I visited a combat-robotics team that builds its machines in its own workshop. They want a two-wheeled heavyweight fighting robot with a sword, for arena bouts. They will build one a year and repair it themselves between bouts with hand tools. A bent sword, a damaged wheel or a flat battery must be quick to reach.

**Fighting**
- The sword must come down on opponents in front and behind, and sweep sideways. Its point must reach at least 1.1 m from the wheels' centre line, down near the floor on either side.
- Design for a 10 kN blow at the point, across the sword in its swing direction.
- Top speed at least 4 m/s on a flat steel floor.
- It will be thrown about. It must drive off however it lands, and not stay stranded on its side.

**Limits**
- Class limit 110 kg, ready to fight. This is absolute.
- The arena gate is 1.6 m wide and 2.0 m high. It must pass with the sword upright.

**Power**
- 37 V nominal, to suit the team's chargers, and 2,000 W continuous draw.
- Bouts last 3 minutes, with repeated full-power reversals.

**Event rules**
- One hand-pulled disconnect that kills everything, reachable without tools and away from the weapon.
- A light that shows when it is live.
- It stops if the radio signal is lost.
- The weapon is mechanically secured whenever the robot is live outside the arena.

**Surroundings**
Indoors, with metal debris, hard knocks from every side and opponents that cut and hammer.

**Money**
A mid-priced build. They will pay for good drives and a sound weapon, but not for special tooling. Processes and suppliers are open.

---

**What swings the sword**

The 110 kg limit and the 10 kN blow pull against each other, so the weapon drive comes first. A separate swing motor is the obvious answer. I need about 340 Nm, which is two gearmotors of 7.8 kg. On a robot that I budget at 105 kg, that makes 120 kg, so it is out.

Instead I fix the sword to the body and hang the body on the wheels' axle line. When the drives push the wheels one way, their reaction throws body and sword the other way. Reversing brings the sword over, and opposite wheel speeds sweep it sideways. The price is grip: 342 Nm / 0.45 m = 760 N at the floor against 1,030 N of weight, a friction of 0.74. The tyres have to find that.

**Wheels bigger than the body**

The robot must drive however it lands, so everything but the sword stays inside the wheels' circle. Wheels of 900 mm do this: the body's furthest piece, a clip on the frame's tail, ends about 372 mm from the axle, which leaves nearly 80 mm at any pitch.

Each wheel is a routed HDPE disc, 850 by 20 mm and about 9.7 kg. Sixteen holes of 64 mm take 1 kg out of it. On their ring 748 mm of sheet is left, against 487 mm around the hub flange, where the disc bends most. They end 13 mm short of the lock bolt, so that it can't drop into one. Aluminium of the same mass would be 7 mm thick, and stays bent once bent. Eleven lengths of knobbly motorcycle tyre are screwed on, so a torn one is changed alone. An HDPE prong reaches 260 mm beyond each disc, so that the robot can't settle on a wheel's face. Width is then 1,440 mm.

**Axles that stand still**

A live half-axle would carry the wheel 92 mm outside the end bulkhead, with bending that reverses at every turn. I use fixed stub axles with two sealed 6206 bearings in an aluminium hub. Their centres lie at 392 and 456 mm from the middle and the disc's mid-plane at 450, so the wheel isn't overhung. If the wheels share the 10 kN blow, the outer bearing sees 5 kN × 58 / 64 = 4.5 kN, against a static rating of about 11. At the beam's mouth the 42CrMo4 axle carries 5 kN × 80 mm, or 125 MPa.

**Drive, chain and clutch**

Each side has a bought 36 V, 800 W gearmotor with a 12:1 box. A 15-to-38-tooth 08B chain brings the ratio to 30.4. From 3,000 rpm that gives 99 rpm and 4.65 m/s. At 0.1 Nm per amp above the 1.5 A idle current and 89% efficiency, a wheel gets 68 Nm at 27 A and 171 Nm at the 65 A limit. Holding the sword level takes an estimated 11 Nm a side.

The gearmotors hang below the axle, where they balance part of the sword. They slide in slots to tension the chain, which saves a tensioner.

A blow would otherwise come back through the gear teeth. So the wheel's sprocket runs between two phenolic linings, pressed by disc springs: 2 × 0.35 × 4 × 1,290 N × 61 mm = 220 Nm. At slip the chain pulls 2.9 kN against a breaking load near 18, and the gearbox output sees 87 Nm against its rated 100.

**The sword and its root**

The point stands 1,322 mm from the axle. Going up to the 2.0 m gate would put it at 1,550, and the neck would then reach about 1,290 MPa under 10 kN. Wear steel of 450 HB yields near 1,200. At the chosen length the 15 mm blade carries about 1,020 MPa all along its tapered neck. A 12 mm blade would carry 1,270, and structural steel is far out of range. Four windows lighten the head, and large radii blend the fork where the neck divides.

The blade is the wear part, so it must come off quickly. It is welded into a flange, and four M14 studs pull that flange onto a square post. With the blow 30 mm short of the tip, two studs share 10 kN × 1,182 / 81 mm, or 73 kN each. Class 10.9 is proof to 95. The post stands cornerwise, so that the studs run close beside its flats.

**Frame and skin**

For one robot a year, nothing may need a mould or die. The frame is sawn S355 tube and bar with laser-cut plates, MIG welded. Its spine is a 40 mm square beam with a 6 mm wall. At the inner bulkhead 5 kN × 346 mm gives about 250 MPa, against a yield of 355. A 15 mm deck, two ribs and two inner bulkheads spread the sword's load into it. The beam's ends are drilled and reamed after welding, since welding pulls them out of line.

Walls, floors, lid, hatch and bay covers are routed HDPE, which takes knocks without staying bent. The walls are deep at the ends for the gearmotors and shallow in the middle. Without covers the drive bays would lie open to debris from above. Each cover is 25 mm thick, hollowed beneath to a 5 mm skin. It runs over the chain with 5 mm to spare, and so keeps a hand at the link off it. The bays' outer ends stay open, to let the motors cool. Hub and axles are turned. The battery box and the hood over the terminals are printed in PA12, because their shapes would take several fabricated pieces.

**Electrics and the arena rules**

Everything electric turns with the body, so no slip ring is needed. A bout takes 54 A × 0.05 h = 2.7 Ah. I choose 10 Ah packs for the swings: 130 A is then 13C on packs rated 30C. Current passes a 125 A fuse, then a plug-in link with a finger loop, then two 100 A controllers. The link stands on a shelf over the left drive bay, 230 mm beside the sword; the deck itself ends at 122. The receiver goes to neutral when the signal fails, and a lamp in the lid shows power.

Cables run through grommets in the inner bulkheads. The pack leads have enough slack to lower the hatch by 110 mm.

For the weapon lock, a captive bolt on each side slides into a hole in the wheel disc and ties the body to that wheel.

**Building and servicing**

Weld, ream and paint the frame. Fit axles, terminals, radio and gearmotors, then the hubs, whose bearings and clutches are set on the bench. Chains, walls, floors, lid and bay covers follow, then sword, wheels and lock bolts. The battery goes in last, then the link, with both lock bolts shot and the robot in a floor cradle. In the pits the sword comes off with four nuts, the battery with four hatch screws, and a wheel with its four hub nuts. Each floor swings down with its controller.

**Check against the brief**

The floor cradle, gate prop, bay mesh, link collar and thicker cover skins asked for below aren't yet in the model that follows; they hold up the robot's release.

- Mass, 110 kg: to be tested. The budget is 105 kg, but a tally with welds, paint and cables comes to about 109. Weigh each piece as it is made. The bay covers, the link's shelf and its longer leads take 1.1 kg of that. The holes in the wheels save 2.0 kg; without them it would be about 111. The tally's own guesses can still carry it over, and so can the mesh, collar, thicker skins and any hatch armour asked for below, which it leaves out; if they do, smaller packs must go in.
- Gate, 1.6 by 2.0 m: met, 1.44 by 1.77 m.
- Reach, 1.1 m: met, 1.24 m. On the back side the blade's belly touches first, and the point stops about 16 mm above the floor.
- Speed, 4 m/s: met by calculation, 4.65 m/s.
- Swing to front and back, and sideways sweep: the torque is there; whether the tyres grip well enough is to be tested.
- 3 minutes at 37 V and 2,000 W: met by calculation, with 2.7 of 10 Ah used. Repeated reversals at 130 A heat the motors and the 125 A fuse; that is to be worked out against the motors' rated 27 A, and tested.
- 10 kN at the point: the neck holds a single blow, at 1,020 of 1,200 MPa. The studs aren't proven: their 73 kN assumes that the flange tips about the post's outermost corner, which will yield and shorten the 81 mm. The fork's edge is estimated at just under yield. Both, and the neck's fatigue, must be calculated before release, and this is to be tested. A stiffer target can bend the fork, and the frame at the braces' tips. Inspect both after each bout.
- Driving off from any landing: the clearance is there, but recovery from the side isn't shown. On a rim and a prong's tip, some 500 mm apart, the weight falls about 350 mm from the tip, so the robot can rest there with one wheel up. Work out whether drive and sword can throw it over, or reshape the prong; recovery is then to be tested.
- Disconnect, lamp and radio stop: provided, but a safe reach to the disconnect isn't yet proven. The link has 220 mm clear to the blade, some 165 to the sword's flange and some 200 to the wheel, for a hand about 100 wide. After a bout it is to be pulled first, before anyone reaches for the lock bolts beside the wheels. That reach between sword and wheel is to be tried on a mock-up before the robot is first live; if it proves unsafe, the link must move. Before a bout the bolts must still be drawn in the arena with the link in, which puts a hand beside live wheels; the cradle must hold wheels and sword meanwhile. Test the radio stop with wheels and sword off.
- Weapon secured: not yet met. It takes both bolts shot and the wheels chocked. Without chocks the whole robot can still roll, and the sword with it. A floor cradle must trap both wheels and hold the sword lowered; its hold against a hard push, and the bolts' at full drive torque, are to be tested.
- Pit repair with hand tools: met for sword, wheels and battery; times to be tested.
- Opponents that cut and hammer: not shown. Under the lithium packs lies only the 15 mm HDPE hatch. Find how deep a cutter gets in a bout, and armour the hatch if need be.
- Cost: not costed. Parts and work must be priced, and the team asked for its ceiling.

There are three more weaknesses. The drive bays are open at their outer ends and around the link, so some debris can still get in; mesh for the ends and a collar for the link must be added. A hammer blow from above can press a bay cover's 5 mm skin onto the chain, so check both covers after each bout. A jammed chain stops a wheel, so the skin must become thicker before release. The body is slightly top-heavy, so at rest the sword sinks to the floor, or onto anyone beneath; hence its lowered place in the cradle. Through the gate, with the link out, someone must hold it upright; a prop for that has still to be drawn.

design.py (build123d, millimetres) builds the pieces and their assembly, and ends with product, the parts list, where each made piece names the folder of its shop programs. Its other words: bodies: what moves as one, the first standing still; joins: how the copies of a body hold; joints: a tree, each at 0 in the pose drawn; stops: copies that meet at the end of a range; couples: gears, screws, belts and cables; rolls: how it runs on the floor; cables: drawn only; order: each copy with the way it comes from, and how far; show: about six seconds of the product at work; spins: how it spins; along: threaded on before the wire is fixed; bends: pressed aside as the other moves; yearly: how many are made in a year; spec: the ratings, loads, sizes and flows of such a product; drives: what moves each axis; tools: tool points with their payload. Part 1 of 3:

FILE: design.py
"""Gabriel: a two-wheeled heavyweight fighting robot, which swings its sword by the reaction of its wheel drives."""
import math

from build123d import *


# In the body, x runs along the axle, v from the front wall to the rear wall, and u up along the sword.
PITCH = 36
WHEEL_R = 450
WHEEL_TURN = (-36.5, 143.5)  # right and left wheel, against the body
CLEAR = {3: 3.4, 4: 4.5, 5: 5.5, 6: 6.6, 8: 9, 10: 11, 14: 15.5}  # clearance holes
THREAD = {3: 0.5, 4: 0.7, 5: 0.8, 6: 1, 8: 1.25, 10: 1.5, 12: 1.75, 14: 2}
WASHER_T = {4: 0.8, 8: 1.6, 10: 2, 14: 2.5}
SMALL_WASHER, LARGE_WASHER = (15, 3.3, 1.6), (20, 6.8, 1.5)  # M8 and M6: diameter, rim, thickness
STEEL, WEAR_STEEL = "structural steel S355", "wear steel 450 HB"
SHEET = 20  # HDPE of discs, walls, lid, battens, floors and prongs

# Wheels
DISC_X, DISC_R = 440, 425  # inner face, radius
DISC_HOLE, DISC_RING = 64, (282, 16)  # to save weight: beyond the chain's reach, and short of the lock bolt's
LOCK_HOLE, LOCK_R, LOCK_ANGLE = 32, 335, -10  # for the lock bolt
TREADS, TREAD_SPAN, TREAD_SCREW_R, TREAD_SCREW_STEP = 11, 27.6, 393, 9.5
FLAP_R, FLAP_T, TREAD_CROWN, TREAD_LIP = 376, 4, 436, 46
KNOB_STEP = 5.9  # degrees
KNOB_ROWS = [  # foot's radius and height, lean, length, size, knobs, steps between them
    (414, -5, -85, 7, (9, 7), 9, 0.5), (426, -3, -48, 21, (15, 12), 5, 1), (431, 6, 0, 19, (15, 11), 4, 1),
    (433, 21, 0, 17, (15, 11), 5, 1), (429, 37, 18, 13, (13, 10), 4, 1)]
FLANGE_D, FLANGE_T = 155, 6
HUB_BOLT_R, HUB_PILOT = 50, 76
HUB_X, HUB_D, HUB_BORE = 384, 120, 56
HUB_STUD_L, HUB_STUD_IN, HUB_STUD_HOLE = 80, 20, (23, 27)  # the hole's thread and drilled depth
DISC_BORE = HUB_PILOT + 0.3
CRUSH_D, CRUSH_WALL, CRUSH_HOLE = 16, 2.5, 16.2  # sleeves as long as the sheet measures, so that the hub nuts clamp steel on steel
PAD, PAD_T, PAD_HOLE = 114, 10, 44
ANGLE, ANGLE_T = 50, 4
PRONG_TURN, PRONG_L, PRONG_TIP, PRONG_NOSE = -135, 244, (-6, 46), 8
PRONG_SCREW_Z, PRONG_SCREWS = 29, (-46, 0, 46)
PAD_X = DISC_X + SHEET + FLANGE_T
PRONG_X = PAD_X + PAD_T

# Stub axles and wheel bearings
WHEEL_BEARING = (30, 62, 16)  # 6206
BEARING_GAP = 48
AXLE_L = 2 * WHEEL_BEARING[2] + BEARING_GAP  # the stack that the end bolt clamps
AXLE_COLLAR, AXLE_SHANK, AXLE_SHANK_L = 38, 31.97, 120
BEAM_BORE, BEAM_BORE_L = 32, AXLE_SHANK_L + 3  # H7: it guides the shank from the mouth on, and the cross bolts keep it in
AXLE_BOLTS_X, AXLE_CROSS_HOLE, SLEEVE_BORE = (285, 340), 8.5, 30.4
AXLE_TAP, AXLE_DRILL, AXLE_HOLLOW = 26, 32, (18, 100)

# Slip clutch between wheel sprocket and hub
# 2 linings x friction 0.35 x 4 x 1290 N x radius 61 = 220 N m, above the drive's 171: a blow puts 2.9 kN on the chain, and no more
SPIGOT_D, SPIGOT_NOSE, SPROCKET_BORE = 106, 1.5, 106.3
CLUTCH_D, CLUTCH_FLANGE, LINING_BORE, LINING_T = 137, 8, 107, 3
PRESSURE_BORE, PRESSURE_T = 60, 6
CLUTCH_BOLT_R, CLUTCH_BOLT_L, CLUTCH_BOLT_HOLE = 43, 35, (25, 29)
DISC_SPRING, SPRINGS = (20, 10.2, 1.1), 5  # DIN 2093 A 20, stacked alternately on each bolt
SPRING_FITTED = 1.27  # 1.55 free: each bolt is set 1.4 past first touch

# Weapon lock: on each end bulkhead a captive bolt slides out into the disc's hole; an R-clip keeps it there, or drawn back for the fight
LOCK_D, LOCK_L, LOCK_HEAD, LOCK_NOSE, LOCK_TRAVEL = 15.8, 110, (24, 8), 3, 32
LOCK_SOCKET_D, LOCK_SOCKET_L, LOCK_BORE = 22, 40, 16
E_CLIP = (12, 23, 1.3, 10.3)  # DIN 6799: groove, outside, thickness, opening
KEEPER_X, KEEPER_TURN, KEEPER_HOLE = 380, 45, 4.5
KEEPER_WIRE, KEEPER_TIP, KEEPER_DRAW = 4, 34, 50
KEEPER_GRIP, KEEPER_CATCH = 0.2, 2.8  # its bent leg presses on the socket, and springs so much further to pass it

# Plastic body
INSIDE = 76  # walls' inner faces from the middle
WALL_X, WALL_TOP, WALL_LOW, WALL_WAIST = 430, 68, -338, -165
WAIST_X, LOW_X = 86, 322
RAIL_U, RAIL_SCREWS_X = -24, (160, 303)
WALL_BORE, WALL_BORE_DEPTH = 15.5, 10
CHAIN_SLOT = (10, 60)
CHAIN_RELIEF = (24, 96, 10)
FLOOR_SLOPE = math.degrees(math.atan2(WALL_WAIST - WALL_LOW, LOW_X - WAIST_X))
FLOOR_AT, FLOOR_STEP, FLOOR_ENDS = (126, -160), 73, (-20, 255)  # from the first screw, along the slope
FLOOR_SCREWS = [k * FLOOR_STEP for k in range(4)]
BARREL_D, BARREL_HOLE, BARREL_IN, BARREL_DRILL = 12, 12.2, 25, 40
LID_X, LID_CHAMFER = 195, 2
LID_TOP = WALL_TOP + SHEET
LID_BOLT, LID_HOLE_D = (108, 57), 5
BATTEN_W, BATTEN_SCREW_V, BATTEN_LAMP_HOLE = 30, 62, 19  # under the lid's ends, they locate it between the walls
BATTEN_X = LID_X - BATTEN_W / 2
CORNER_SCREW, CORNER_PILOT = (-184, INSIDE + SHEET / 2), (3.5, 24)
LAMP_AT, LAMP_D, LAMP_HOLE, LAMP_L = (-182, -28), 12, 12.2, 28
COVER_X, COVER_T, COVER_HOLLOW, COVER_RIM, COVER_SCREWS_X = (196, 428), 25, 20, 10, (210, 360)  # over the drive bays and their chains
LINK_AT, LINK_OPENING, LINK_LOOP = (-230, 56), (44, 44), (16, 6.5)  # the loop's radius and wire: a finger goes through it
HATCH_X, HATCH_T, HATCH_SCREW = 102, 15, (74, 68)
HATCH_TOP = WALL_WAIST + HATCH_T

# Steel frame
BEAM, BEAM_WALL, BEAM_R, BEAM_X = 40, 6, 9, 370
RAIL_T, RAIL_H = 10, 30
PLATE, WELD_GAP = 6, 0.4
END_FACE = BEAM_X - 12  # end bulkheads, set back so that they clear the clutch bolts
END_X = END_FACE - PLATE
END_LOW, END_TAIL = -255, (14, 19)  # the tail's half width, and its reach past the lock socket
END_WINDOWS = ((-70, 84, 44), (-284, 54, 40))  # middle, width and height
END_SLOT = (-157, 112, 28)  # likewise; behind the gearbox, to save weight
ADJUST = (-2, 12)  # the drive's travel in its slots takes up 3% of chain
BRACE, BRACE_T, BRACE_RIM = (100, 200), 4, 14  # from each edge of an end bulkhead to the rail
INNER_X, INNER_LOW, INNER_ARCH = 97.5, -128, (45, -80)  # inner bulkheads
FOOT_W, FOOT_L, BEND_R = 15, 40, 6
GROMMET_HOLE, GROMMET_BORE, GROMMETS = 30, 24, ((0, -44), (-46, -47))
DECK, DECK_T, DECK_NOTCH, DECK_END_NOTCH = (244, 140), 15, (60, 14), (18, 48)
LINK_SHELF, DECK_HOLE = (40, 70), 44  # the shelf carries the link's socket; through the hole the deck is welded to the beam
DECK_WINDOW_AT, DECK_WINDOW = (81, 40), (22, 32, 8)  # between studs and inner bulkheads, to save weight
DECK_TOP = BEAM / 2 + DECK_T
POST, POST_WALL, POST_R, POST_TOP, POST_HOLE = 70, 8, 12, 110, 73
SPACER_D, SPACER_WALL = 20, 2.5

# Sword, as (v, u)
# A full swing holds 400 J. On a rigid target that is 10 kN at the point, and 72 kN on each of the two studs that pull;
# they are proof to 95, and their threads in the deck strip at 110.
SWORD_T, FOOT_D, FOOT_T, STUD_D, STUD_R, STUD_L = 15, 140, 12, 14, 52, 120
FOOT_TOP = POST_TOP + FOOT_T
TANG, TANG_L = 58, 30  # lies cornerwise in the post
EAR, EAR_TOP, NECK_START, NECK_FOOT, NECK, NECK_R = 61, 168, 190, (-25, 41), (-21, 36), 70
POINT_U, POINT_V, POINT_BEVEL, POINT_LAND = 1322, (20, 24), 20, 1
BACK_ARC = ((NECK[1], 482), (136, 900), (POINT_V[1], POINT_U))
FRONT_ARC = ((POINT_V[0], POINT_U), (-20, 965), (-186, 641))
THROAT_ARC = ((-184, 636), (-70, 581), (NECK[0], 460))
FORK_ROOT, FORK_R, BACK_R = ((2, 545), (29, 515)), (60, 6), 150  # where the neck forks, the lowest window's root and the back are blended against cracks
WINDOWS = [  # corners in turn, each with the radius of the side that follows it (0: straight; negative: hollow)
    [((54, 1196), -1300), ((17, 970), 0), ((110, 1013), 900)],
    [((4, 935), 0), ((113, 817), 900), ((114, 985), 0)],
    [((-7, 894), -1300), ((-114, 691), 0), ((107, 771), 0)],
    [((-108, 660), -230), (FORK_ROOT[0], 0), (FORK_ROOT[1], 900), ((103, 739), 0)]]
WINDOW_CORNER = 3
GUSSET, GUSSET_T = (55, 126), 5

# Chain drive: ISO 606 08B-1
CHAIN_X, CHAIN_PITCH, CHAIN_LINKS = 387, 12.7, 60
ROLLER, CHAIN_INNER, CHAIN_OUTER, CHAIN_PIN, CHAIN_WIDTH, LINK_H, LINK_T = 8.51, 7.75, 11.3, 4.45, 17, 11.8, 1.55
BIG_TEETH, BIG_OD, BIG_T = 38, 159, 6
SMALL_TEETH, SMALL_OD, SMALL_T, SMALL_HUB, SMALL_L, SMALL_BORE = 15, 66.2, 7.2, 45, 28, 25
BIG_R, SMALL_R = (CHAIN_PITCH / 2 / math.sin(math.pi / n) for n in (BIG_TEETH, SMALL_TEETH))
CHAIN_CENTRES = 207.5  # suits 60 pitches
CHAIN_LEAN = math.asin((BIG_R - SMALL_R) / CHAIN_CENTRES)

# Bought parallel-shaft gearmotors; z = 0 is the mounting face, and x runs down from the output's axis
GEAR_RATIO, MOTOR_OFFSET, MOTOR_D, MOTOR_L = 12, 100, 105, 135
CASE_ENDS, CASE_W, CASE_T, CASE_R = (-155, 48), 116, 55, 30
MOTOR_LEADS, LEAD_OUTLET = [(-MOTOR_OFFSET - 25, y) for y in (-30, -19)], (9, 5)
NOSE_D, NOSE_L, OUTPUT_JOURNAL = 50, 8, 32
MOUNTS, MOUNT_DEPTH = ((-90, 25), (22, 46)), 22  # a socket reaches all four bolts past the chain
OUTPUT_SHOULDER = CHAIN_X + SMALL_T / 2 - SMALL_L - END_X
OUTPUT_END, OUTPUT_TAP = OUTPUT_SHOULDER + SMALL_L - 0.4, 22  # short of the sprocket's face, so that the end bolt clamps it
KEY, KEY_SHAFT, KEY_HUB = (8, 7, 25), 4, 3.3  # DIN 6885 B, and its depth in shaft and hub; 93 MPa when the clutch slips
SPROCKET_WASHER = (30, 9.75, 2.5)
RATIO = GEAR_RATIO * BIG_TEETH / SMALL_TEETH  # 30.4
EFFICIENCY, MOTOR_RPM, NM_PER_AMP, IDLE_AMPS, RATED_AMPS, LIMIT_AMPS = 0.89, 3000, 0.1, 1.5, 27, 65

# Electrics
QS8, XT90 = (36, 17, 18), (22, 11, 11)  # plugs: width, thickness, pins apart
PLUG_L, PLUG_NOSE, PLUG_WALL = 20, 8, 1.5
LINK_SOCKET_H, LINK_EARS, LINK_EAR_T, LINK_CUPS = 23, 28, 4, 12
PACK, PACK_PAD, LINER, ROOF_PAD = (176, 52, 62), 6, 3, (130, 104, 4)  # foam on every side, so that a pack may swell; the roof's is squeezed to 3
PACK_V = (PACK[1] + LINER) / 2
PACK_SOCKET_X, PACK_SOCKET, PACK_PLUG_H = -76, (20, 40, 26), 15.5
BOX_WALL, BOX_FLANGE = 3, 4
BOX_ROOM = (PACK[0] + 2 * LINER, 2 * PACK[1] + 3 * LINER, PACK_PAD + PACK[2] + LINER)
FOOT_U = HATCH_TOP + BOX_FLANGE
PULL_W, PULL_T, PULL_BOW = 20, 1.5, 20
ESC_AT, ESC, ESC_BODY, ESC_SCREW, ESC_FLANGE = 135, (112, 60, 26), 90, (51, 25), 4  # along the floor's slope
ESC_PLUG_X, ESC_PLUG_Z, ESC_SOCKET_L = 31, 13, 9
ESC_BUFFER, BOARD_BUFFER = (15, 15, 4, 1.5, 10, 4), (8, 8, 3, 1, 6, 3)  # rubber mounts: diameter, height, thread, plates, stud, tapped depth
BUFFER_HOLE = (12, 14)  # in the floor: the thread's and the drilled depth
TERMINAL_PLATE, TERMINAL_SCREW_X = (168, 116, 12), 72
BAR, BAR_TAPS, BAR_SCREW_X = (92, 15, 8), (-36, -12, 12, 36), 24
MINUS_V, PLUS_V, FUSE_V = -14, 14, 43
BARS_V = (MINUS_V, PLUS_V)
FUSE_HOLES, FUSE_T, FUSE_BASE, FUSE_BASE_SCREW, EAR_T = 30, 1.5, (62, 18), 26.5, 4
SPRING_WASHER = (11.8, 2.5, 1.6)
LUGS = {10: (11, 2, 20.5, 6.8, 9), 6: (10, 1.7, 18, 5.5, 8), 1: (11.6, 0.75, 21, 3.3, 4.8)}  # by mm2: palm's width and thickness, reach, barrel's diameter and length
PALM_L, LUG_SLEEVE = 6, (4.3, 10)
HOLDER_AT, HOLDER, HOLDER_SCREW = (-6, -43), (24, 12, 16), 16.5
HOOD, HOOD_WALL, HOOD_SCREW, HOOD_GATE_H = (118, 114, 23), 2, (65, 52), 17
HOOD_GATES = [(x, v, 8) for x in (1, -1) for v in BARS_V] + [(1, 39, 17), (-1, FUSE_V, 9), (-1, -36, 9)]  # for the leads: end, place, width
HOOD_WIRE_GATES = (0, 12)
CLIP_AT, CLIP_W, CLIP_T, CLIP_ARM = (58, 50), 10, 1.2, 8
CLIP_SIZES = (3, 3, 4, 3)  # rear right, rear left, front left, front right
BOARD_X, BOARD, BOARD_HOLE = -87, (56, 72, 1.6), (23, 31)
BOARD_SOCKETS = {"supply": (12, 30, 3), "radio": (10, -30, 2), "lamp": (-10, -30, 2)}  # place and pins: the 42 V plug is too wide for a 5 V socket
SOCKET_H, SOCKET_PITCH = 9, 2.5  # JST XH
RECEIVER_X, RECEIVER = 86, (26, 46, 14)

UP = (Align.CENTER, Align.CENTER, Align.MIN)
DOWN = (Align.CENTER, Align.CENTER, Align.MAX)


def polar(r, angle):
    return r * math.cos(math.radians(angle)), r * math.sin(math.radians(angle))


def ring_of(r, count, start=0):
    return [polar(r, start + k * 360 / count) for k in range(count)]


def corners(x, y):
    return [(x, y), (-x, y), (-x, -y), (x, -y)]


def mirrored(half):
    """A whole outline from its right half, which runs upward."""
    return [*half, *[(-x, y) for x, y in reversed(half)]]


def turned(*section):
    """A half section from (diameter, z) points, to be revolved about Z."""
    with BuildSketch(Plane.XZ) as half:
        Polygon(*[(d / 2, z) for d, z in section], align=None)
    return half.sketch


def blind_hole(d, depth, drill=None, point=140):
    """Half section of a hole that goes down from z = 0 and ends in a drill's point; drill: (diameter, depth) under a thread."""
    small, deep = drill or (d, depth)
    steps = [(d, -depth), (small, -depth)] if drill else []
    return turned((0, 0), (d, 0), *steps, (small, -deep), (0, -deep - small / 2 / math.tan(math.radians(point / 2))))


def drilled(d, depth, drill=None, point=140):
    with BuildPart() as hole:
        revolve(blind_hole(d, depth, drill, point), Axis.Z)
    return hole.part


TREAD_HOLES = [polar(TREAD_SCREW_R, k * 360 / TREADS + j * TREAD_SCREW_STEP) for k in range(TREADS) for j in (-1, 0, 1)]
HUB_HOLES = ring_of(HUB_BOLT_R, 4)
PAD_HOLES = ring_of(HUB_BOLT_R, 4, 45)
STUDS = ring_of(STUD_R, 4, 45)
CLUTCH_HOLES = ring_of(CLUTCH_BOLT_R, 4, 45)
MOUNT_HOLES = [(x, s * y) for x, y in MOUNTS for s in (1, -1)]
BUFFER_HOLES = [(ESC_AT + d, v) for v, d in corners(*ESC_SCREW)]
RAIL_HOLES = [s * x for x in RAIL_SCREWS_X for s in (1, -1)]
WALL_FLOOR_HOLES = [(s * (FLOOR_AT[0] + polar(d, -FLOOR_SLOPE)[0]), FLOOR_AT[1] + polar(d, -FLOOR_SLOPE)[1]) for s in (1, -1) for d in FLOOR_SCREWS]
WALL_HOLES = [(x, RAIL_U) for x in RAIL_HOLES] + WALL_FLOOR_HOLES
BARRELS = [(d, s * (INSIDE - BARREL_IN)) for d in FLOOR_SCREWS for s in (1, -1)]
BOARD_POSTS = [(BOARD_X + x, v) for x, v in corners(*BOARD_HOLE)]
LINK_HOLES = [(LINK_AT[0] + s * LINK_EARS / 2, LINK_AT[1]) for s in (1, -1)]
COVER_HOLES = [(x, s * (INSIDE + SHEET / 2)) for x in COVER_SCREWS_X for s in (1, -1)]
BATTEN_HOLES = [(0, s * BATTEN_SCREW_V) for s in (1, -1)]
BOX_HOLES = [(0, s * HATCH_SCREW[1]) for s in (1, -1)]
BAR_HOLES = [(s * BAR_SCREW_X, v) for v in BARS_V for s in (1, -1)]
PLATE_HOLES = [(s * TERMINAL_SCREW_X, 0) for s in (1, -1)]
HOLDER_HOLES = [(x + s * screw, v) for (x, v), screw in ((HOLDER_AT, HOLDER_SCREW), ((0, FUSE_V), FUSE_BASE_SCREW)) for s in (1, -1)]
HOOD_HOLES = [(s * HOOD_SCREW[0], -s * HOOD_SCREW[1]) for s in (1, -1)]
CLIP_HOLES = [(x, v + math.copysign(CLIP_ARM + d / 2, v)) for (x, v), d in zip(corners(*CLIP_AT), CLIP_SIZES)]


# ---------------------------------------------------------------- wheels

def make_wheel_disc():
    with BuildPart() as disc:
        with BuildSketch():
            Circle(DISC_R)
            Circle(DISC_BORE / 2, mode=Mode.SUBTRACT)
            with Locations(ring_of(*DISC_RING, LOCK_ANGLE + 180 / DISC_RING[1])):
                Circle(DISC_HOLE / 2, mode=Mode.SUBTRACT)
            with Locations(polar(LOCK_R, LOCK_ANGLE)):
                Circle(LOCK_HOLE / 2, mode=Mode.SUBTRACT)
            with Locations(HUB_HOLES):
                Circle(CRUSH_HOLE / 2, mode=Mode.SUBTRACT)
            with Locations(TREAD_HOLES):
                Circle(CLEAR[6] / 2, mode=Mode.SUBTRACT)
        extrude(amount=SHEET)
    return disc.part


def make_tread():
    """A length of knobbly tyre: one side wall is kept as a flap on the disc's inner face, and the crown lies over the rim."""
    with BuildPart() as tread:
        with BuildSketch(Plane.XZ.rotated((0, 0, -TREAD_SPAN / 2))):
            with BuildLine():
                Polyline((DISC_R - 22, -FLAP_T), (FLAP_R, -FLAP_T), (FLAP_R, 0), (DISC_R, 0), (DISC_R, TREAD_LIP), (DISC_R + FLAP_T, TREAD_LIP))
                ThreePointArc((DISC_R + FLAP_T, TREAD_LIP), (TREAD_CROWN, 16), (TREAD_CROWN - 2, 2))
                ThreePointArc((TREAD_CROWN - 2, 2), (DISC_R - 3, -8), (DISC_R - 22, -FLAP_T))
            make_face()
        revolve(axis=Axis.Z, revolution_arc=TREAD_SPAN)
        for r, z, lean, length, size, count, steps in KNOB_ROWS:
            feet = [Rot(0, 0, (k - (count - 1) / 2) * steps * KNOB_STEP) * Location((r, 0, z), (0, 90 - lean, 0)) for k in range(count)]
            with BuildSketch(*[Plane(foot) for foot in feet]):
                Rectangle(size[1], size[0])
            extrude(amount=length, taper=7)
        with Locations(TREAD_HOLES[:3]):
            Cylinder(CLEAR[6] / 2, 3 * FLAP_T, mode=Mode.SUBTRACT)
    return tread.part


def make_hub_flange():
    with BuildPart() as flange:
        with BuildSketch():
            Circle(FLANGE_D / 2)
            Circle(HUB_PILOT / 2 + 0.3, mode=Mode.SUBTRACT)
            with Locations(HUB_HOLES):
                Circle(CLEAR[10] / 2, mode=Mode.SUBTRACT)
        extrude(amount=FLANGE_T)
    return flange.part


HUB_SHOULDER, HUB_L, HUB_SEAT = DISC_X - FLANGE_T - HUB_X, AXLE_L + 1, WHEEL_BEARING[1] - 0.028  # seats N7: the outer rings turn; their shoulders hold them endwise

CLUTCH_FACE = BIG_T + LINING_T
CLUTCH_BACK = CLUTCH_FACE + CLUTCH_FLANGE


def make_hub():
    """z = 0 is the inner bearing's face. The sprocket turns on the spigot when the clutch slips."""
    width, nose = WHEEL_BEARING[2], -SPIGOT_NOSE
    with BuildPart() as hub:
        revolve(turned(
            (HUB_SEAT + 1, nose), (SPIGOT_D - 1, nose), (SPIGOT_D, nose + 0.5), (SPIGOT_D, CLUTCH_FACE), (CLUTCH_D - 1, CLUTCH_FACE), (CLUTCH_D, CLUTCH_FACE + 0.5),
            (CLUTCH_D, CLUTCH_BACK - 1), (CLUTCH_D - 2, CLUTCH_BACK), (HUB_D, CLUTCH_BACK),
            (HUB_D, HUB_SHOULDER - 1), (HUB_D - 2, HUB_SHOULDER), (HUB_PILOT, HUB_SHOULDER), (HUB_PILOT, HUB_L - 1), (HUB_PILOT - 2, HUB_L),
            (HUB_SEAT + 1, HUB_L), (HUB_SEAT, HUB_L - 0.5), (HUB_SEAT, width + BEARING_GAP), (HUB_BORE, width + BEARING_GAP),
            (HUB_BORE, width), (HUB_SEAT, width), (HUB_SEAT, nose + 0.5)), Axis.Z)
        with Locations([(x, y, HUB_SHOULDER) for x, y in HUB_HOLES]):
            add(drilled(10, HUB_STUD_HOLE[0], (8.5, HUB_STUD_HOLE[1])), mode=Mode.SUBTRACT)
        with Locations([Location((x, y, nose), (180, 0, 0)) for x, y in CLUTCH_HOLES]):
            add(drilled(10, CLUTCH_BOLT_HOLE[0], (8.5, CLUTCH_BOLT_HOLE[1])), mode=Mode.SUBTRACT)
    return hub.part


def make_clutch_lining():
    """Friction sheet, as fabric-based phenolic"""
    return make_tube(CLUTCH_D, (CLUTCH_D - LINING_BORE) / 2, LINING_T)


def make_pressure_plate():
    with BuildPart() as plate:
        with BuildSketch():
            Circle(CLUTCH_D / 2)
            Circle(PRESSURE_BORE / 2, mode=Mode.SUBTRACT)
            with Locations(CLUTCH_HOLES):
                Circle(CLEAR[10] / 2, mode=Mode.SUBTRACT)
        extrude(amount=PRESSURE_T)
    return plate.part


def make_tube(d, wall, length):
    with BuildPart() as tube:
        with BuildSketch():
            Circle(d / 2)
            Circle(d / 2 - wall, mode=Mode.SUBTRACT)
        extrude(amount=length)
    return tube.part


def make_crush_sleeve():
    return make_tube(CRUSH_D, CRUSH_WALL, SHEET)


def make_pad_sleeve():
    return make_tube(CRUSH_D, CRUSH_WALL, PAD_T)


def make_bearing_sleeve():
    return make_tube(AXLE_COLLAR, (AXLE_COLLAR - SLEEVE_BORE) / 2, BEARING_GAP)


def make_prong_pad():
    with BuildPart() as pad:
        with BuildSketch():
            RectangleRounded(PAD, PAD, 3)
            Circle(PAD_HOLE / 2, mode=Mode.SUBTRACT)  # room for the axle's end bolt
            with Locations(PAD_HOLES):
                Circle(CRUSH_HOLE / 2, mode=Mode.SUBTRACT)
        extrude(amount=PAD_T)
    return pad.part


ANGLE_HOLES = [(x, y - SHEET / 2) for x, y in PAD_HOLES[:2]]


def make_prong_angle():
    with BuildPart() as angle:
        with BuildSketch(Plane.YZ):
            Polygon((0, 0), (ANGLE, 0), (ANGLE, ANGLE_T), (ANGLE_T, ANGLE_T), (ANGLE_T, ANGLE), (0, ANGLE), align=None)
        extrude(amount=PAD / 2, both=True)
        with Locations(ANGLE_HOLES):
            Cylinder(CLEAR[10] / 2, ANGLE_T, align=UP, mode=Mode.SUBTRACT)
        with Locations([Location((x, 0, PRONG_SCREW_Z), (-90, 0, 0)) for x in PRONG_SCREWS]):
            Cylinder(CLEAR[6] / 2, ANGLE_T, align=UP, mode=Mode.SUBTRACT)
    return angle.part


def make_prong():
    """Keeps the robot from settling on a wheel's face."""
    with BuildPart() as prong:
        with BuildSketch() as outline:
            Polygon((0, -PAD / 2), (ANGLE, -PAD / 2), (PRONG_L, PRONG_TIP[0]), (PRONG_L, PRONG_TIP[1]), (ANGLE, PAD / 2), (0, PAD / 2), align=None)
            fillet(outline.vertices().group_by(Axis.X)[-1], PRONG_NOSE)
            with Locations([(PRONG_SCREW_Z, y) for y in PRONG_SCREWS]):
                Circle(CLEAR[6] / 2, mode=Mode.SUBTRACT)
        extrude(amount=SHEET)
    return prong.part


AXLE_SEAT, AXLE_END, AXLE_BACK = WHEEL_BEARING[0] - 0.01, AXLE_L - 0.5, BEAM_X - HUB_X - AXLE_SHANK_L


def make_stub_axle():
    with BuildPart() as axle:
        revolve(turned(
            (0, AXLE_BACK), (AXLE_SHANK - 2, AXLE_BACK), (AXLE_SHANK, AXLE_BACK + 1), (AXLE_SHANK, BEAM_X - HUB_X), (AXLE_COLLAR, BEAM_X - HUB_X),
            (AXLE_COLLAR, 0), (AXLE_SEAT, 0), (AXLE_SEAT, AXLE_END - 1), (AXLE_SEAT - 2, AXLE_END), (0, AXLE_END)), Axis.Z)
        with Locations((0, 0, AXLE_END)):
            add(drilled(12, AXLE_TAP, (10.2, AXLE_DRILL)), mode=Mode.SUBTRACT)
        with Locations(Location((0, 0, AXLE_BACK), (180, 0, 0))):
            add(drilled(*AXLE_HOLLOW), mode=Mode.SUBTRACT)
        with Locations([Location((0, 0, x - HUB_X), (0, 90, 0)) for x in AXLE_BOLTS_X]):
            Cylinder(AXLE_CROSS_HOLE / 2, AXLE_COLLAR, mode=Mode.SUBTRACT)
    return axle.part


# ---------------------------------------------------------------- plastic body

def make_wall():
    """z = 0 is the inner face."""
    with BuildPart() as wall:
        with BuildSketch() as outline:
            Polygon(*mirrored([(WAIST_X, WALL_WAIST), (LOW_X, WALL_LOW), (WALL_X, WALL_LOW), (WALL_X, WALL_TOP)]), align=None)
            fillet(outline.vertices(), 6)
            with Locations((CHAIN_X, 0), (-CHAIN_X, 0)):
                SlotOverall(CHAIN_SLOT[1], CHAIN_SLOT[0], rotation=90, mode=Mode.SUBTRACT)
        extrude(amount=SHEET)
        with BuildSketch():
            with Locations((CHAIN_X, 0), (-CHAIN_X, 0)):
                RectangleRounded(*CHAIN_RELIEF[:2], 6)
        extrude(amount=CHAIN_RELIEF[2], mode=Mode.SUBTRACT)
        with Locations([(x, u, SHEET) for x, u in WALL_HOLES]):
            CounterBoreHole(CLEAR[8] / 2, WALL_BORE / 2, WALL_BORE_DEPTH)
        with Locations([Location((x, WALL_TOP, SHEET / 2), (-90, 0, 0)) for x in (-CORNER_SCREW[0], *COVER_SCREWS_X, *[-c for c in COVER_SCREWS_X])]):
            add(drilled(*CORNER_PILOT), mode=Mode.SUBTRACT)
    return wall.part


def make_floor():
    """It carries a speed controller, and swings down on its two upper screws."""
    with BuildPart() as floor:
        with BuildSketch():
            with Locations((sum(FLOOR_ENDS) / 2, 0)):
                Rectangle(FLOOR_ENDS[1] - FLOOR_ENDS[0], 2 * INSIDE)
            with Locations(BARRELS):
                Circle(BARREL_HOLE / 2, mode=Mode.SUBTRACT)
        extrude(amount=SHEET)
        with Locations([Location((x, s * INSIDE, SHEET / 2), (-90 * s, 0, 0)) for x in FLOOR_SCREWS for s in (1, -1)]):
            add(drilled(CLEAR[8], BARREL_DRILL), mode=Mode.SUBTRACT)
        with Locations([(x, y, SHEET) for x, y in BUFFER_HOLES]):
            add(drilled(4, BUFFER_HOLE[0], (3.3, BUFFER_HOLE[1])), mode=Mode.SUBTRACT)
    return floor.part


LID_HOLES = [*corners(BATTEN_X, BATTEN_SCREW_V), CORNER_SCREW]


def make_lid():
    with BuildPart() as lid:
        with BuildSketch():
            RectangleRounded(2 * LID_X, 2 * (INSIDE + SHEET), 4)
        extrude(amount=SHEET)
        chamfer(lid.faces().sort_by(Axis.Z)[-1].edges(), LID_CHAMFER)
        with BuildSketch():
            RectangleRounded(POST_HOLE, POST_HOLE, 6, rotation=45)
            for places, d in ((STUDS, CLEAR[STUD_D]), (corners(*LID_BOLT), CLEAR[10]), (LID_HOLES, LID_HOLE_D), ([LAMP_AT], LAMP_HOLE)):
                with Locations(places):
                    Circle(d / 2)
        extrude(amount=SHEET, mode=Mode.SUBTRACT)
    return lid.part


def make_bay_cover():
    """It lies on the walls, and is hollowed between them to clear the chain."""
    length, middle = COVER_X[1] - COVER_X[0], sum(COVER_X) / 2
    with BuildPart() as cover:
        with BuildSketch():
            with Locations((middle, 0)):
                RectangleRounded(length, 2 * (INSIDE + SHEET), 4)
            with Locations(COVER_HOLES):
                Circle(LID_HOLE_D / 2, mode=Mode.SUBTRACT)
        extrude(amount=COVER_T)
        with BuildSketch():
            with Locations((middle + COVER_RIM, 0)):
                RectangleRounded(length, 2 * INSIDE, 6)  # runs out at the wheel's end
        extrude(amount=COVER_HOLLOW, mode=Mode.SUBTRACT)
    return cover.part


def make_link_cover():
    """The left bay's cover, open for the link."""
    with BuildPart() as cover:
        add(make_bay_cover())
        with BuildSketch():
            with Locations((-LINK_AT[0], -LINK_AT[1])):
                RectangleRounded(*LINK_OPENING, 6)
        extrude(amount=COVER_T, mode=Mode.SUBTRACT)
    return cover.part


BATTEN_LAMP = (-LAMP_AT[0] - BATTEN_X, -LAMP_AT[1])


def make_batten():
    with BuildPart() as batten:
        with BuildSketch():
            RectangleRounded(BATTEN_W, 2 * INSIDE - 1, 3)
            with Locations(BATTEN_HOLES):
                Circle(CLEAR[6] / 2, mode=Mode.SUBTRACT)
            with Locations(BATTEN_LAMP):
                Circle(BATTEN_LAMP_HOLE / 2, mode=Mode.SUBTRACT)
        extrude(amount=SHEET)
    return batten.part


def make_hatch():
    with BuildPart() as hatch:
        with BuildSketch():
            RectangleRounded(2 * HATCH_X, 2 * INSIDE - 1, 4)
            with Locations(corners(*HATCH_SCREW) + BOX_HOLES):
                Circle(CLEAR[6] / 2, mode=Mode.SUBTRACT)
        extrude(amount=HATCH_T)
    return hatch.part


def make_lid_spacer():
    return make_tube(SPACER_D, SPACER_WALL, WALL_TOP - DECK_TOP)


# ---------------------------------------------------------------- steel frame

def make_beam():
    with BuildPart() as beam:
        with BuildSketch(Plane.YZ):
            RectangleRounded(BEAM, BEAM, BEAM_R)
            RectangleRounded(BEAM - 2 * BEAM_WALL, BEAM - 2 * BEAM_WALL, BEAM_R - BEAM_WALL, mode=Mode.SUBTRACT)
        extrude(amount=BEAM_X, both=True)
        with Locations([Location((s * BEAM_X, 0, 0), (0, 90 * s, 0)) for s in (1, -1)]):
            add(drilled(BEAM_BORE, BEAM_BORE_L, point=130), mode=Mode.SUBTRACT)
            Cone(BEAM_BORE / 2, BEAM_BORE / 2 + 0.5, 0.5, align=DOWN, mode=Mode.SUBTRACT)
        with Locations([(s * x, 0) for x in AXLE_BOLTS_X for s in (1, -1)]):
            Cylinder(AXLE_CROSS_HOLE / 2, BEAM, mode=Mode.SUBTRACT)
        with Locations(PLATE_HOLES):
            Cylinder(CLEAR[6] / 2, BEAM, mode=Mode.SUBTRACT)
    return beam.part


def make_rail():
    with BuildPart() as rail:
        Box(2 * END_X, RAIL_H, RAIL_T, align=UP)
        with Locations([(x, 0, RAIL_T) for x in RAIL_HOLES]):
            Hole(4)  # M8
    return rail.part


PLATE_V, BEAM_NOTCH = INSIDE - WELD_GAP, BEAM / 2 + WELD_GAP


def make_end_bulkhead():
    """Carries the gearmotor, which slides in slots to tension the chain, and on its tail the lock socket."""
    shoulder, travel, output_u = RAIL_U + RAIL_H / 2, ADJUST[1] - ADJUST[0], -CHAIN_CENTRES - sum(ADJUST) / 2
    with BuildPart() as plate:
        with BuildSketch() as outline:
            Polygon(*mirrored([
                (END_TAIL[0], -LOCK_R - END_TAIL[1]), (PLATE_V, END_LOW), (PLATE_V, shoulder), (BEAM + 8, shoulder), (BEAM_NOTCH + 8, 12), (BEAM_NOTCH, 12),
                (BEAM_NOTCH, -BEAM / 2)]), align=None)
            fillet(outline.vertices(), 2.5)
            with Locations((0, output_u)):
                SlotCenterToCenter(travel, NOSE_D + 0.6, rotation=90, mode=Mode.SUBTRACT)
            with Locations([(y, output_u - x) for x, y in MOUNT_HOLES]):
                SlotCenterToCenter(travel, CLEAR[8], rotation=90, mode=Mode.SUBTRACT)
            for u, width, height in END_WINDOWS:
                with Locations((0, u)):
                    RectangleRounded(width, height, 18, mode=Mode.SUBTRACT)
            with Locations((0, END_SLOT[0])):
                SlotOverall(*END_SLOT[1:], mode=Mode.SUBTRACT)
            with Locations((0, -LOCK_R)):
                Circle(LOCK_BORE / 2 + 0.5, mode=Mode.SUBTRACT)
        extrude(amount=PLATE)
    return plate.part


def make_brace():
    with BuildSketch() as window:
        Polygon((0, 0), (BRACE[0], 0), (0, BRACE[1]), align=None)
        offset(amount=-BRACE_RIM, kind=Kind.INTERSECTION)
        fillet(window.vertices(), 6)
    with BuildPart() as brace:
        with BuildSketch():
            Polygon((6, 0), (BRACE[0], 0), (BRACE[0], 4), (2, BRACE[1]), (0, BRACE[1]), (0, 6), align=None)
            add(window.sketch, mode=Mode.SUBTRACT)
        extrude(amount=BRACE_T)
    return brace.part


def make_lock_socket():
    with BuildPart() as socket:
        Cylinder(LOCK_SOCKET_D / 2, LOCK_SOCKET_L, align=UP)
        with Locations(Location((0, 0, 0), (180, 0, 0))):
            CounterSinkHole(LOCK_BORE / 2, LOCK_BORE / 2 + 1, counter_sink_angle=90)
        with Locations(Location((0, 0, KEEPER_X - END_FACE), (0, 90, 0))):
            Cylinder(KEEPER_HOLE / 2, 2 * LOCK_SOCKET_D, mode=Mode.SUBTRACT)
    return socket.part


LOCK_STOPS = (KEEPER_X - END_X, KEEPER_X - END_X + LOCK_TRAVEL)  # locked, and free
LOCK_GROOVE = (PLATE + LOCK_SOCKET_L + LOCK_TRAVEL, E_CLIP[2] + 0.05)  # where it starts, and its width


def make_lock_bolt():
    """z = 0 is the face that stops on the bulkhead."""
    (head, height), (groove, width) = LOCK_HEAD, LOCK_GROOVE
    with BuildPart() as bolt:
        revolve(turned(
            (0, -height), (head - 2, -height), (head, 1 - height), (head, 0), (LOCK_D, 0), (LOCK_D, groove), (E_CLIP[0], groove), (E_CLIP[0], groove + width),
            (LOCK_D, groove + width), (LOCK_D, LOCK_L - LOCK_NOSE), (LOCK_D - 2 * LOCK_NOSE, LOCK_L), (0, LOCK_L)), Axis.Z)
        with Locations([Location((0, 0, z), (0, 90, 0)) for z in LOCK_STOPS]):
            Cylinder(KEEPER_HOLE / 2, head, mode=Mode.SUBTRACT)
    return bolt.part


def inner_bulkhead_outline(low):
    """The bulkhead's face, with its two feet running down to u = low."""
    rail_v, rail_top, rail_low = INSIDE - RAIL_T, RAIL_U + RAIL_H / 2 + WELD_GAP, RAIL_U - RAIL_H / 2 - WELD_GAP
    with BuildSketch() as outline:
        Polygon(*mirrored([
            INNER_ARCH, (PLATE_V - FOOT_W, INNER_LOW), (PLATE_V - FOOT_W, low), (PLATE_V, low), (PLATE_V, rail_low), (rail_v, rail_low), (rail_v, rail_top),
            (PLATE_V, rail_top), (PLATE_V, BEAM / 2), (BEAM_NOTCH, BEAM / 2), (BEAM_NOTCH, -BEAM / 2)]), align=None)
        with Locations(GROMMETS):
            Circle(GROMMET_HOLE / 2, mode=Mode.SUBTRACT)
    return outline.sketch


def make_inner_bulkhead():
    """Ties deck, beam and rails together; its bent feet take the hatch's screws."""
    bend_u = FOOT_U + PLATE + BEND_R
    with BuildPart() as plate:
        extrude(inner_bulkhead_outline(bend_u), amount=PLATE, dir=(0, 0, 1))
        with BuildSketch(Plane.YZ.offset(PLATE_V - FOOT_W), Plane.YZ.offset(-PLATE_V)):
            with BuildLine():
                RadiusArc((bend_u, PLATE), (FOOT_U, -BEND_R), -(BEND_R + PLATE))
                Polyline((FOOT_U, -BEND_R), (FOOT_U, PLATE - FOOT_L), (FOOT_U + PLATE, PLATE - FOOT_L), (FOOT_U + PLATE, -BEND_R))
                RadiusArc((FOOT_U + PLATE, -BEND_R), (bend_u, 0), BEND_R)
                Line((bend_u, 0), (bend_u, PLATE))
            make_face()
        extrude(amount=FOOT_W, dir=(1, 0, 0))
        with Locations([Location((s * HATCH_SCREW[1], FOOT_U, HATCH_SCREW[0] - INNER_X), (-90, 0, 0)) for s in (1, -1)]):
            Cylinder(3, PLATE, align=UP, mode=Mode.SUBTRACT)  # M6
    return plate.part


DECK_TAPS = ((STUDS, STUD_D), (corners(*LID_BOLT), 10), (PLATE_HOLES, 6), (CLIP_HOLES, 4), (BOARD_POSTS, 3))


def make_deck():
    """Spreads the sword's blow into beam, ribs and bulkheads."""
    with BuildPart() as deck:
        with BuildSketch() as outline:
            Rectangle(*DECK)
            with Locations((0, DECK[1] / 2), (0, -DECK[1] / 2)):
                Rectangle(DECK_NOTCH[0], 2 * DECK_NOTCH[1], mode=Mode.SUBTRACT)  # for the board's leads
            with Locations((DECK[0] / 2, 0), (-DECK[0] / 2, 0)):
                Rectangle(2 * DECK_END_NOTCH[0], DECK_END_NOTCH[1], mode=Mode.SUBTRACT)
            fillet(outline.vertices(), 2.5)
            with Locations(corners(*DECK_WINDOW_AT)):
                RectangleRounded(*DECK_WINDOW, mode=Mode.SUBTRACT)
            Circle(DECK_HOLE / 2, mode=Mode.SUBTRACT)
            for places, thread in DECK_TAPS:
                with Locations(places):
                    Circle(thread / 2, mode=Mode.SUBTRACT)
        extrude(amount=DECK_T)
    return deck.part


def make_link_shelf():
    """Cut from the deck's plate and welded onto the beam, it carries the link's socket over the left drive bay."""
    with BuildPart() as shelf:
        with BuildSketch():
            with Locations((LINK_AT[0], 0)):
                Rectangle(*LINK_SHELF, align=(Align.CENTER, Align.MIN))
            with Locations((LINK_AT[0], LINK_AT[1] - QS8[0] / 2)):
                Rectangle(QS8[1] - 1, QS8[0], align=(Align.CENTER, Align.MIN), mode=Mode.SUBTRACT)  # for the link's leads
            with Locations(LINK_HOLES):
                Circle(2, mode=Mode.SUBTRACT)  # M4
        extrude(amount=DECK_T)
    return shelf.part


def make_deck_rib():
    """Under the post, from the beam to a rail"""
    beam, rail = BEAM / 2, INSIDE - RAIL_T
    with BuildPart() as rib:
        with BuildSketch():
            Polygon((beam, -beam), (rail, -beam), (rail, RAIL_U + RAIL_H / 2), (DECK[1] / 2 - DECK_NOTCH[1], beam), (beam + 6, beam), (beam, beam - 6), align=None)
        extrude(amount=DECK_T)
    return rib.part


def make_post():
    with BuildPart() as post:
        with BuildSketch():
            RectangleRounded(POST, POST, POST_R)
            RectangleRounded(POST - 2 * POST_WALL, POST - 2 * POST_WALL, POST_R - POST_WALL, mode=Mode.SUBTRACT)
        extrude(amount=POST_TOP - DECK_TOP)
    return post.part


# ---------------------------------------------------------------- sword

def sword_outline():
    tang_end, root_radii = FOOT_TOP - TANG_L, dict(zip(FORK_ROOT, FORK_R))
    with BuildSketch() as outline:
        with BuildLine():
            Polyline(
                THROAT_ARC[2], (NECK_FOOT[0], NECK_START), (-EAR, EAR_TOP), (-EAR, FOOT_TOP), (-TANG / 2, FOOT_TOP), (-TANG / 2, tang_end + 5), (5 - TANG / 2, tang_end),
                (TANG / 2 - 5, tang_end), (TANG / 2, tang_end + 5), (TANG / 2, FOOT_TOP), (EAR, FOOT_TOP), (EAR, EAR_TOP), (NECK_FOOT[1], NECK_START), BACK_ARC[0])
            ThreePointArc(*BACK_ARC)
            Line(BACK_ARC[2], FRONT_ARC[0])
            ThreePointArc(*FRONT_ARC)
            Line(FRONT_ARC[2], THROAT_ARC[0])
            ThreePointArc(*THROAT_ARC)
        make_face()
        fillet(outline.vertices().filter_by_position(Axis.Y, NECK_START - 1, NECK_START + 1), NECK_R)
        fillet(outline.vertices().sort_by_distance(BACK_ARC[0])[0], BACK_R)
        for window in WINDOWS:
            with BuildSketch(mode=Mode.SUBTRACT) as cut:
                with BuildLine():
                    for (start, radius), (end, _) in zip(window, window[1:] + window[:1]):
                        RadiusArc(start, end, -radius) if radius else Line(start, end)
                make_face()
                for corner, _ in window:
                    fillet(cut.vertices().sort_by_distance(corner)[0], root_radii.get(corner, WINDOW_CORNER))
    return outline.sketch


def make_sword():
    run = (SWORD_T - POINT_LAND) / 2 / math.tan(math.radians(POINT_BEVEL))
    with BuildPart() as sword:
        extrude(sword_outline(), amount=SWORD_T / 2, both=True)
        for s in (1, -1):  # the point is ground from both faces
            with BuildSketch(Plane.YZ):
                Polygon((POINT_U, s * POINT_LAND / 2), (POINT_U, s * SWORD_T / 2), (POINT_U - run, s * SWORD_T / 2), align=None)
            extrude(amount=EAR, both=True, mode=Mode.SUBTRACT)
    return sword.part


def make_sword_flange():
    with BuildPart() as flange:
        with BuildSketch():
            Circle(FOOT_D / 2)
            Rectangle(SWORD_T + 0.6, TANG + 0.6, mode=Mode.SUBTRACT)
            with Locations(STUDS):
                Circle(CLEAR[STUD_D] / 2, mode=Mode.SUBTRACT)
        extrude(amount=FOOT_T)
    return flange.part


def make_gusset():
    with BuildPart() as gusset:
        with BuildSketch():
            Polygon((6, 0), (GUSSET[0], 0), (GUSSET[0], 4), (4, GUSSET[1]), (0, GUSSET[1]), (0, 6), align=None)
        extrude(amount=GUSSET_T)
    return gusset.part


# ---------------------------------------------------------------- chain drive

def sprocket_outline(teeth, od):
    """Tooth form of ISO 606, with a gap on +x."""
    r, seat, flank = CHAIN_PITCH / 2 / math.sin(math.pi / teeth), 0.505 * ROLLER + 0.1, 0.12 * ROLLER * (teeth + 2)
    half = math.radians(65 - 45 / teeth)
    lip = Vector(r - seat * math.cos(half), seat * math.sin(half))
    centre = Vector(r - (seat + flank) * math.cos(half), (seat + flank) * math.sin(half))
    turn = math.atan2(centre.Y, centre.X) - math.acos((centre.length ** 2 + od ** 2 / 4 - flank ** 2) / (centre.length * od))
    tip = Vector(polar(od / 2, math.degrees(turn)))
    with BuildSketch() as outline:
        with BuildLine():
            for k in range(teeth):
                at = lambda p, side=1, step=0: Vector(p.X, side * p.Y).rotate(Axis.Z, (k + step) * 360 / teeth)
                RadiusArc(at(tip, -1), at(lip, -1), -flank)
                ThreePointArc(at(lip, -1), at(Vector(r - seat, 0)), at(lip))
                RadiusArc(at(lip), at(tip), -flank)
                Line(at(tip), at(tip, -1, 1))
        make_face()
    return outline.sketch


def make_wheel_sprocket():
    with BuildPart() as sprocket:
        with BuildSketch():
            add(sprocket_outline(BIG_TEETH, BIG_OD))
            Circle(SPROCKET_BORE / 2, mode=Mode.SUBTRACT)
        extrude(amount=BIG_T)
    return sprocket.part


def make_drive_sprocket():
    with BuildPart() as sprocket:
        extrude(sprocket_outline(SMALL_TEETH, SMALL_OD), amount=SMALL_T, dir=(0, 0, 1))
        Cylinder(SMALL_HUB / 2, SMALL_L, align=UP)
        with BuildSketch():
            Circle(SMALL_BORE / 2)
            Rectangle(SMALL_BORE / 2 + KEY_HUB, KEY[0], align=(Align.MIN, Align.CENTER))
        extrude(amount=SMALL_L, mode=Mode.SUBTRACT)
    return sprocket.part


def chain_pins():
    """The pins in turn, with the wheel's sprocket at the origin and the small one on +x."""
    lean = math.degrees(CHAIN_LEAN)
    wrap = SMALL_TEETH * (0.5 - lean / 180)
    run = (CHAIN_LINKS - wrap - BIG_TEETH * (0.5 + lean / 180)) / 2
    first = (90 - lean - 180 - WHEEL_TURN[0]) * BIG_TEETH / 360 % 1
    leave, small = Vector(polar(1, 90 - lean)), Vector(CHAIN_CENTRES, 0)
    pins = []
    for s in (first + k for k in range(CHAIN_LINKS)):
        if s < run:
            pins.append(leave * BIG_R + (small + leave * (SMALL_R - BIG_R)) * (s / run))
        elif s < run + wrap:
            pins.append(small + Vector(polar(SMALL_R, 90 - lean - (s - run) * 360 / SMALL_TEETH)))
        elif s < 2 * run + wrap:
            p = leave * BIG_R + (small + leave * (SMALL_R - BIG_R)) * ((2 * run + wrap - s) / run)
            pins.append(Vector(p.X, -p.Y))
        else:
            pins.append(Vector(polar(BIG_R, lean - 90 - (s - 2 * run - wrap) * 360 / BIG_TEETH)))
    return pins


def make_chain():
    pins = chain_pins()
    links = [Location((p + q) / 2, (0, 0, math.degrees(math.atan2(q.Y - p.Y, q.X - p.X)))) for p, q in zip(pins, pins[1:] + pins[:1])]
    with BuildSketch() as side_plate:
        SlotCenterToCenter(CHAIN_PITCH, LINK_H)
        with Locations((0, 11), (0, -11)):
            Circle(CHAIN_PITCH / 2, mode=Mode.SUBTRACT)
    with BuildPart() as inner:
        extrude(side_plate.sketch, amount=CHAIN_OUTER / 2, both=True)
        Box(3 * CHAIN_PITCH, 2 * LINK_H, CHAIN_INNER, mode=Mode.SUBTRACT)
        with GridLocations(CHAIN_PITCH, 0, 2, 1):
            Cylinder(ROLLER / 2, CHAIN_INNER)
    with BuildPart() as outer:
        extrude(side_plate.sketch, amount=CHAIN_OUTER / 2 + 0.1 + LINK_T, both=True)
        Box(3 * CHAIN_PITCH, 2 * LINK_H, CHAIN_OUTER + 0.2, mode=Mode.SUBTRACT)
        with GridLocations(CHAIN_PITCH, 0, 2, 1):
            Cylinder(CHAIN_PIN / 2, CHAIN_WIDTH)
    with BuildPart() as chain:
        add([(inner, outer)[k % 2].part.moved(place) for k, place in enumerate(links)])
    return chain.part


OUTPUT_GEAR = (70, -32, -12)


def make_gearmotor_case():
    d, low, high = OUTPUT_GEAR
    with BuildPart() as motor:
        revolve(turned(
            (0, 0), (MOTOR_D, 0), (MOTOR_D, -14), (MOTOR_D - 3, -14), (MOTOR_D - 3, 26 - MOTOR_L), (MOTOR_D, 26 - MOTOR_L), (MOTOR_D, 4 - MOTOR_L),
            (MOTOR_D - 8, -MOTOR_L), (0, -MOTOR_L)), Axis.Z)
    with BuildPart() as case:
        with BuildSketch():
            with Locations((sum(CASE_ENDS) / 2, 0)):
                RectangleRounded(CASE_ENDS[1] - CASE_ENDS[0], CASE_W, CASE_R)
        extrude(amount=-CASE_T)
        Cylinder(NOSE_D / 2, NOSE_L, align=UP)
        with Locations((-MOTOR_OFFSET, 0, -CASE_T)):
            add(motor.part)
        with Locations([(x, y, -CASE_T - MOTOR_L) for x, y in MOTOR_LEADS]):
            Cylinder(LEAD_OUTLET[0] / 2, LEAD_OUTLET[1], align=DOWN)
        bore = OUTPUT_JOURNAL + 0.06
        revolve(turned(
            (0, NOSE_L), (bore, NOSE_L), (bore, high + 0.1), (d + 2, high + 0.1), (d + 2, low - 0.1), (bore, low - 0.1), (bore, 4 - CASE_T), (0, 4 - CASE_T)),
            Axis.Z, mode=Mode.SUBTRACT)
        with Locations(MOUNT_HOLES):
            Cylinder(4, MOUNT_DEPTH, align=DOWN, mode=Mode.SUBTRACT)  # M8
    return case.part


KEY_FLOOR = SMALL_BORE / 2 - KEY_SHAFT


def make_gearmotor_shaft():
    (d, low, high), seat = OUTPUT_GEAR, SMALL_BORE - 0.01
    with BuildPart() as shaft:
        revolve(turned(
            (0, 5 - CASE_T), (OUTPUT_JOURNAL, 5 - CASE_T), (OUTPUT_JOURNAL, low), (d, low), (d, high), (OUTPUT_JOURNAL, high), (OUTPUT_JOURNAL, OUTPUT_SHOULDER),
            (seat, OUTPUT_SHOULDER), (seat, OUTPUT_END - 0.5), (seat - 1, OUTPUT_END), (0, OUTPUT_END)), Axis.Z)
        with Locations((KEY_FLOOR, 0, OUTPUT_SHOULDER + 1)):
            Box(KEY[1], KEY[0], KEY[2], align=(Align.MIN, Align.CENTER, Align.MIN), mode=Mode.SUBTRACT)
        with Locations((0, 0, OUTPUT_END)):
            Cylinder(5, OUTPUT_TAP, align=DOWN, mode=Mode.SUBTRACT)  # M10, DIN 332
    return shaft.part


# ---------------------------------------------------------------- electrics

BAR_HOLE, BAR_PILOT, TIP_RELIEF, PAD_CORNER = 4, (2.5, 10.5), (8, 3), 4
PILOT_HOLES = BAR_HOLES + HOLDER_HOLES + HOOD_HOLES

def make_terminal_plate():
    with BuildPart() as plate:
        with BuildSketch():
            RectangleRounded(*TERMINAL_PLATE[:2], 6)
            with Locations(PLATE_HOLES):
                Circle(CLEAR[6] / 2, mode=Mode.SUBTRACT)
        extrude(amount=TERMINAL_PLATE[2])
        with Locations([(x, v, TERMINAL_PLATE[2]) for x, v in PILOT_HOLES]):
            Hole(BAR_PILOT[0] / 2, BAR_PILOT[1])  # blind: the bars' screws are live, and the beam lies behind
        with Locations([(x, v, TERMINAL_PLATE[2]) for x in BAR_TAPS for v in BARS_V]):
            Cylinder(TIP_RELIEF[0] / 2, TIP_RELIEF[1], align=DOWN, mode=Mode.SUBTRACT)  # room for the terminal screws' tips
    return plate.part


def make_bus_bar():
    with BuildPart() as bar:
        Box(*BAR, align=UP)
        with Locations([(x, 0, BAR[2]) for x in BAR_TAPS]):
            Hole(3)  # M6
        with Locations([(s * BAR_SCREW_X, 0, BAR[2]) for s in (1, -1)]):
            Hole(BAR_HOLE / 2)
    return bar.part


def make_terminal_hood():
    """Shuts in the bars, both fuses and every live screw."""
    length, width, height = HOOD
    with BuildPart() as hood:
        with BuildSketch():
            RectangleRounded(length, width, 2 * HOOD_WALL)
        extrude(amount=height)
        fillet(hood.faces().sort_by(Axis.Z)[-1].edges(), HOOD_WALL)
        with BuildSketch():
            with Locations([(x - math.copysign(3, x), y) for x, y in HOOD_HOLES]):
                RectangleRounded(16, 10, 2)
            with Locations(HOOD_HOLES):
                Circle(BAR_HOLE / 2, mode=Mode.SUBTRACT)
        extrude(amount=EAR_T)
        with BuildSketch():
            RectangleRounded(length - 2 * HOOD_WALL, width - 2 * HOOD_WALL, HOOD_WALL)
        extrude(amount=height - HOOD_WALL, mode=Mode.SUBTRACT)
        with BuildSketch():
            for end, v, gate in HOOD_GATES:
                with Locations((end * length / 2, v)):
                    Rectangle(3 * HOOD_WALL, gate)
            with Locations([(x, -width / 2) for x in HOOD_WIRE_GATES]):
                Rectangle(4, 3 * HOOD_WALL)
        extrude(amount=HOOD_GATE_H, mode=Mode.SUBTRACT)
    return hood.part


def make_battery_box():
    """The hatch is its bottom; the hatch's screws clamp its flange to the bulkheads' feet."""
    length, width, height = BOX_ROOM
    with BuildPart() as box:
        with BuildSketch():
            RectangleRounded(length + 2 * BOX_WALL, width + 2 * BOX_WALL, LINER + BOX_WALL)
        extrude(amount=height + BOX_WALL)
        fillet(box.faces().sort_by(Axis.Z)[-1].edges(), BOX_WALL)
        with BuildSketch():
            RectangleRounded(length + 2 * BOX_WALL, 2 * INSIDE - 2, 6)
            with Locations(corners(*HATCH_SCREW) + BOX_HOLES):
                Circle(CLEAR[6] / 2, mode=Mode.SUBTRACT)
        extrude(amount=BOX_FLANGE)
        with BuildSketch():
            RectangleRounded(length, width, LINER)
        extrude(amount=height, mode=Mode.SUBTRACT)
        with BuildSketch(Plane.XY.offset(height)):
            with Locations([(PACK_SOCKET_X, s * PACK_V) for s in (1, -1)]):
                RectangleRounded(PACK_SOCKET[0] + 4, PACK_SOCKET[1] + 4, 3)
        extrude(amount=BOX_WALL, mode=Mode.SUBTRACT)
    return box.part


def make_hatch_pull():
    """A webbing handle."""
    eye = HATCH_SCREW[1]
    with BuildPart() as pull:
        with BuildLine(Plane.YZ) as band:
            half = [(eye + 7, PULL_T / 2), (eye - 14, PULL_T / 2), (eye - 14 - PULL_BOW, PULL_T / 2 + PULL_BOW)]
            FilletPolyline(*mirrored(half), radius=8)
        with BuildSketch(Plane.XZ.offset(-half[0][0])):
            Rectangle(PULL_W, PULL_T, align=(Align.CENTER, Align.MIN))
        sweep(path=band.line)
        with Locations(BOX_HOLES):
            Cylinder(CLEAR[6] / 2, 4 * PULL_T, mode=Mode.SUBTRACT)
    return pull.part


def make_pad(length, width, thickness, holes=(), d=0):
    with BuildPart() as pad:
        with BuildSketch():
            RectangleRounded(length, width, PAD_CORNER)
            if holes:
                with Locations(holes):
                    Circle(d / 2, mode=Mode.SUBTRACT)
        extrude(amount=thickness)
    return pad.part


def make_pack_pad():
    return make_pad(BOX_ROOM[0] - 1, BOX_ROOM[1] - 1, PACK_PAD)


def make_roof_pad():
    return make_pad(*ROOF_PAD)


def make_end_pad():
    return make_pad(2 * PACK[1], PACK[2] - 6, LINER)


def make_side_pad():
    return make_pad(PACK[0], PACK[2] - 6, LINER)


def make_receiver_pad():
    return make_pad(*RECEIVER[:2], LINER)


def make_supply_board():
    return make_pad(*BOARD, corners(*BOARD_HOLE), 3.2)


def socket_room(size):
    """The hollow that a plug's nose goes into, down from z = 0."""
    with BuildPart() as room:
        Box(size[0] - 2 * PLUG_WALL, size[1] - 2 * PLUG_WALL, PLUG_NOSE + 0.5, align=DOWN)
    return room.part


ESC_SOCKETS = [Location((s * ESC_PLUG_X, ESC[1] / 2 + ESC_SOCKET_L, ESC_PLUG_Z), (-90, 0, 0)) for s in (1, -1)]  # supply, motor


def make_controller():
    with BuildPart() as controller:
        add(make_pad(*ESC[:2], ESC_FLANGE, corners(*ESC_SCREW), CLEAR[4]))
        Box(ESC_BODY, ESC[1], ESC[2], align=UP)
        with Locations((0, 0, ESC[2])):
            with GridLocations(8, 0, 10, 1):
                Box(5, ESC[1], 6, align=DOWN, mode=Mode.SUBTRACT)  # fins
        with Locations(ESC_SOCKETS):
            Box(XT90[0] + 1, XT90[1] + 1, ESC_SOCKET_L, align=DOWN)
            add(socket_room(XT90), mode=Mode.SUBTRACT)
        with Locations(Location((0, ESC[1] / 2, ESC_PLUG_Z), (-90, 0, 0))):
            Box(8, 4, ESC_SOCKET_L, align=UP)  # three-pin servo socket
    return controller.part


PACK_MOUTH = Location((PACK_SOCKET_X + PACK_SOCKET[0] / 2, 0, PACK[2] + PACK_PLUG_H), (0, 90, 90))
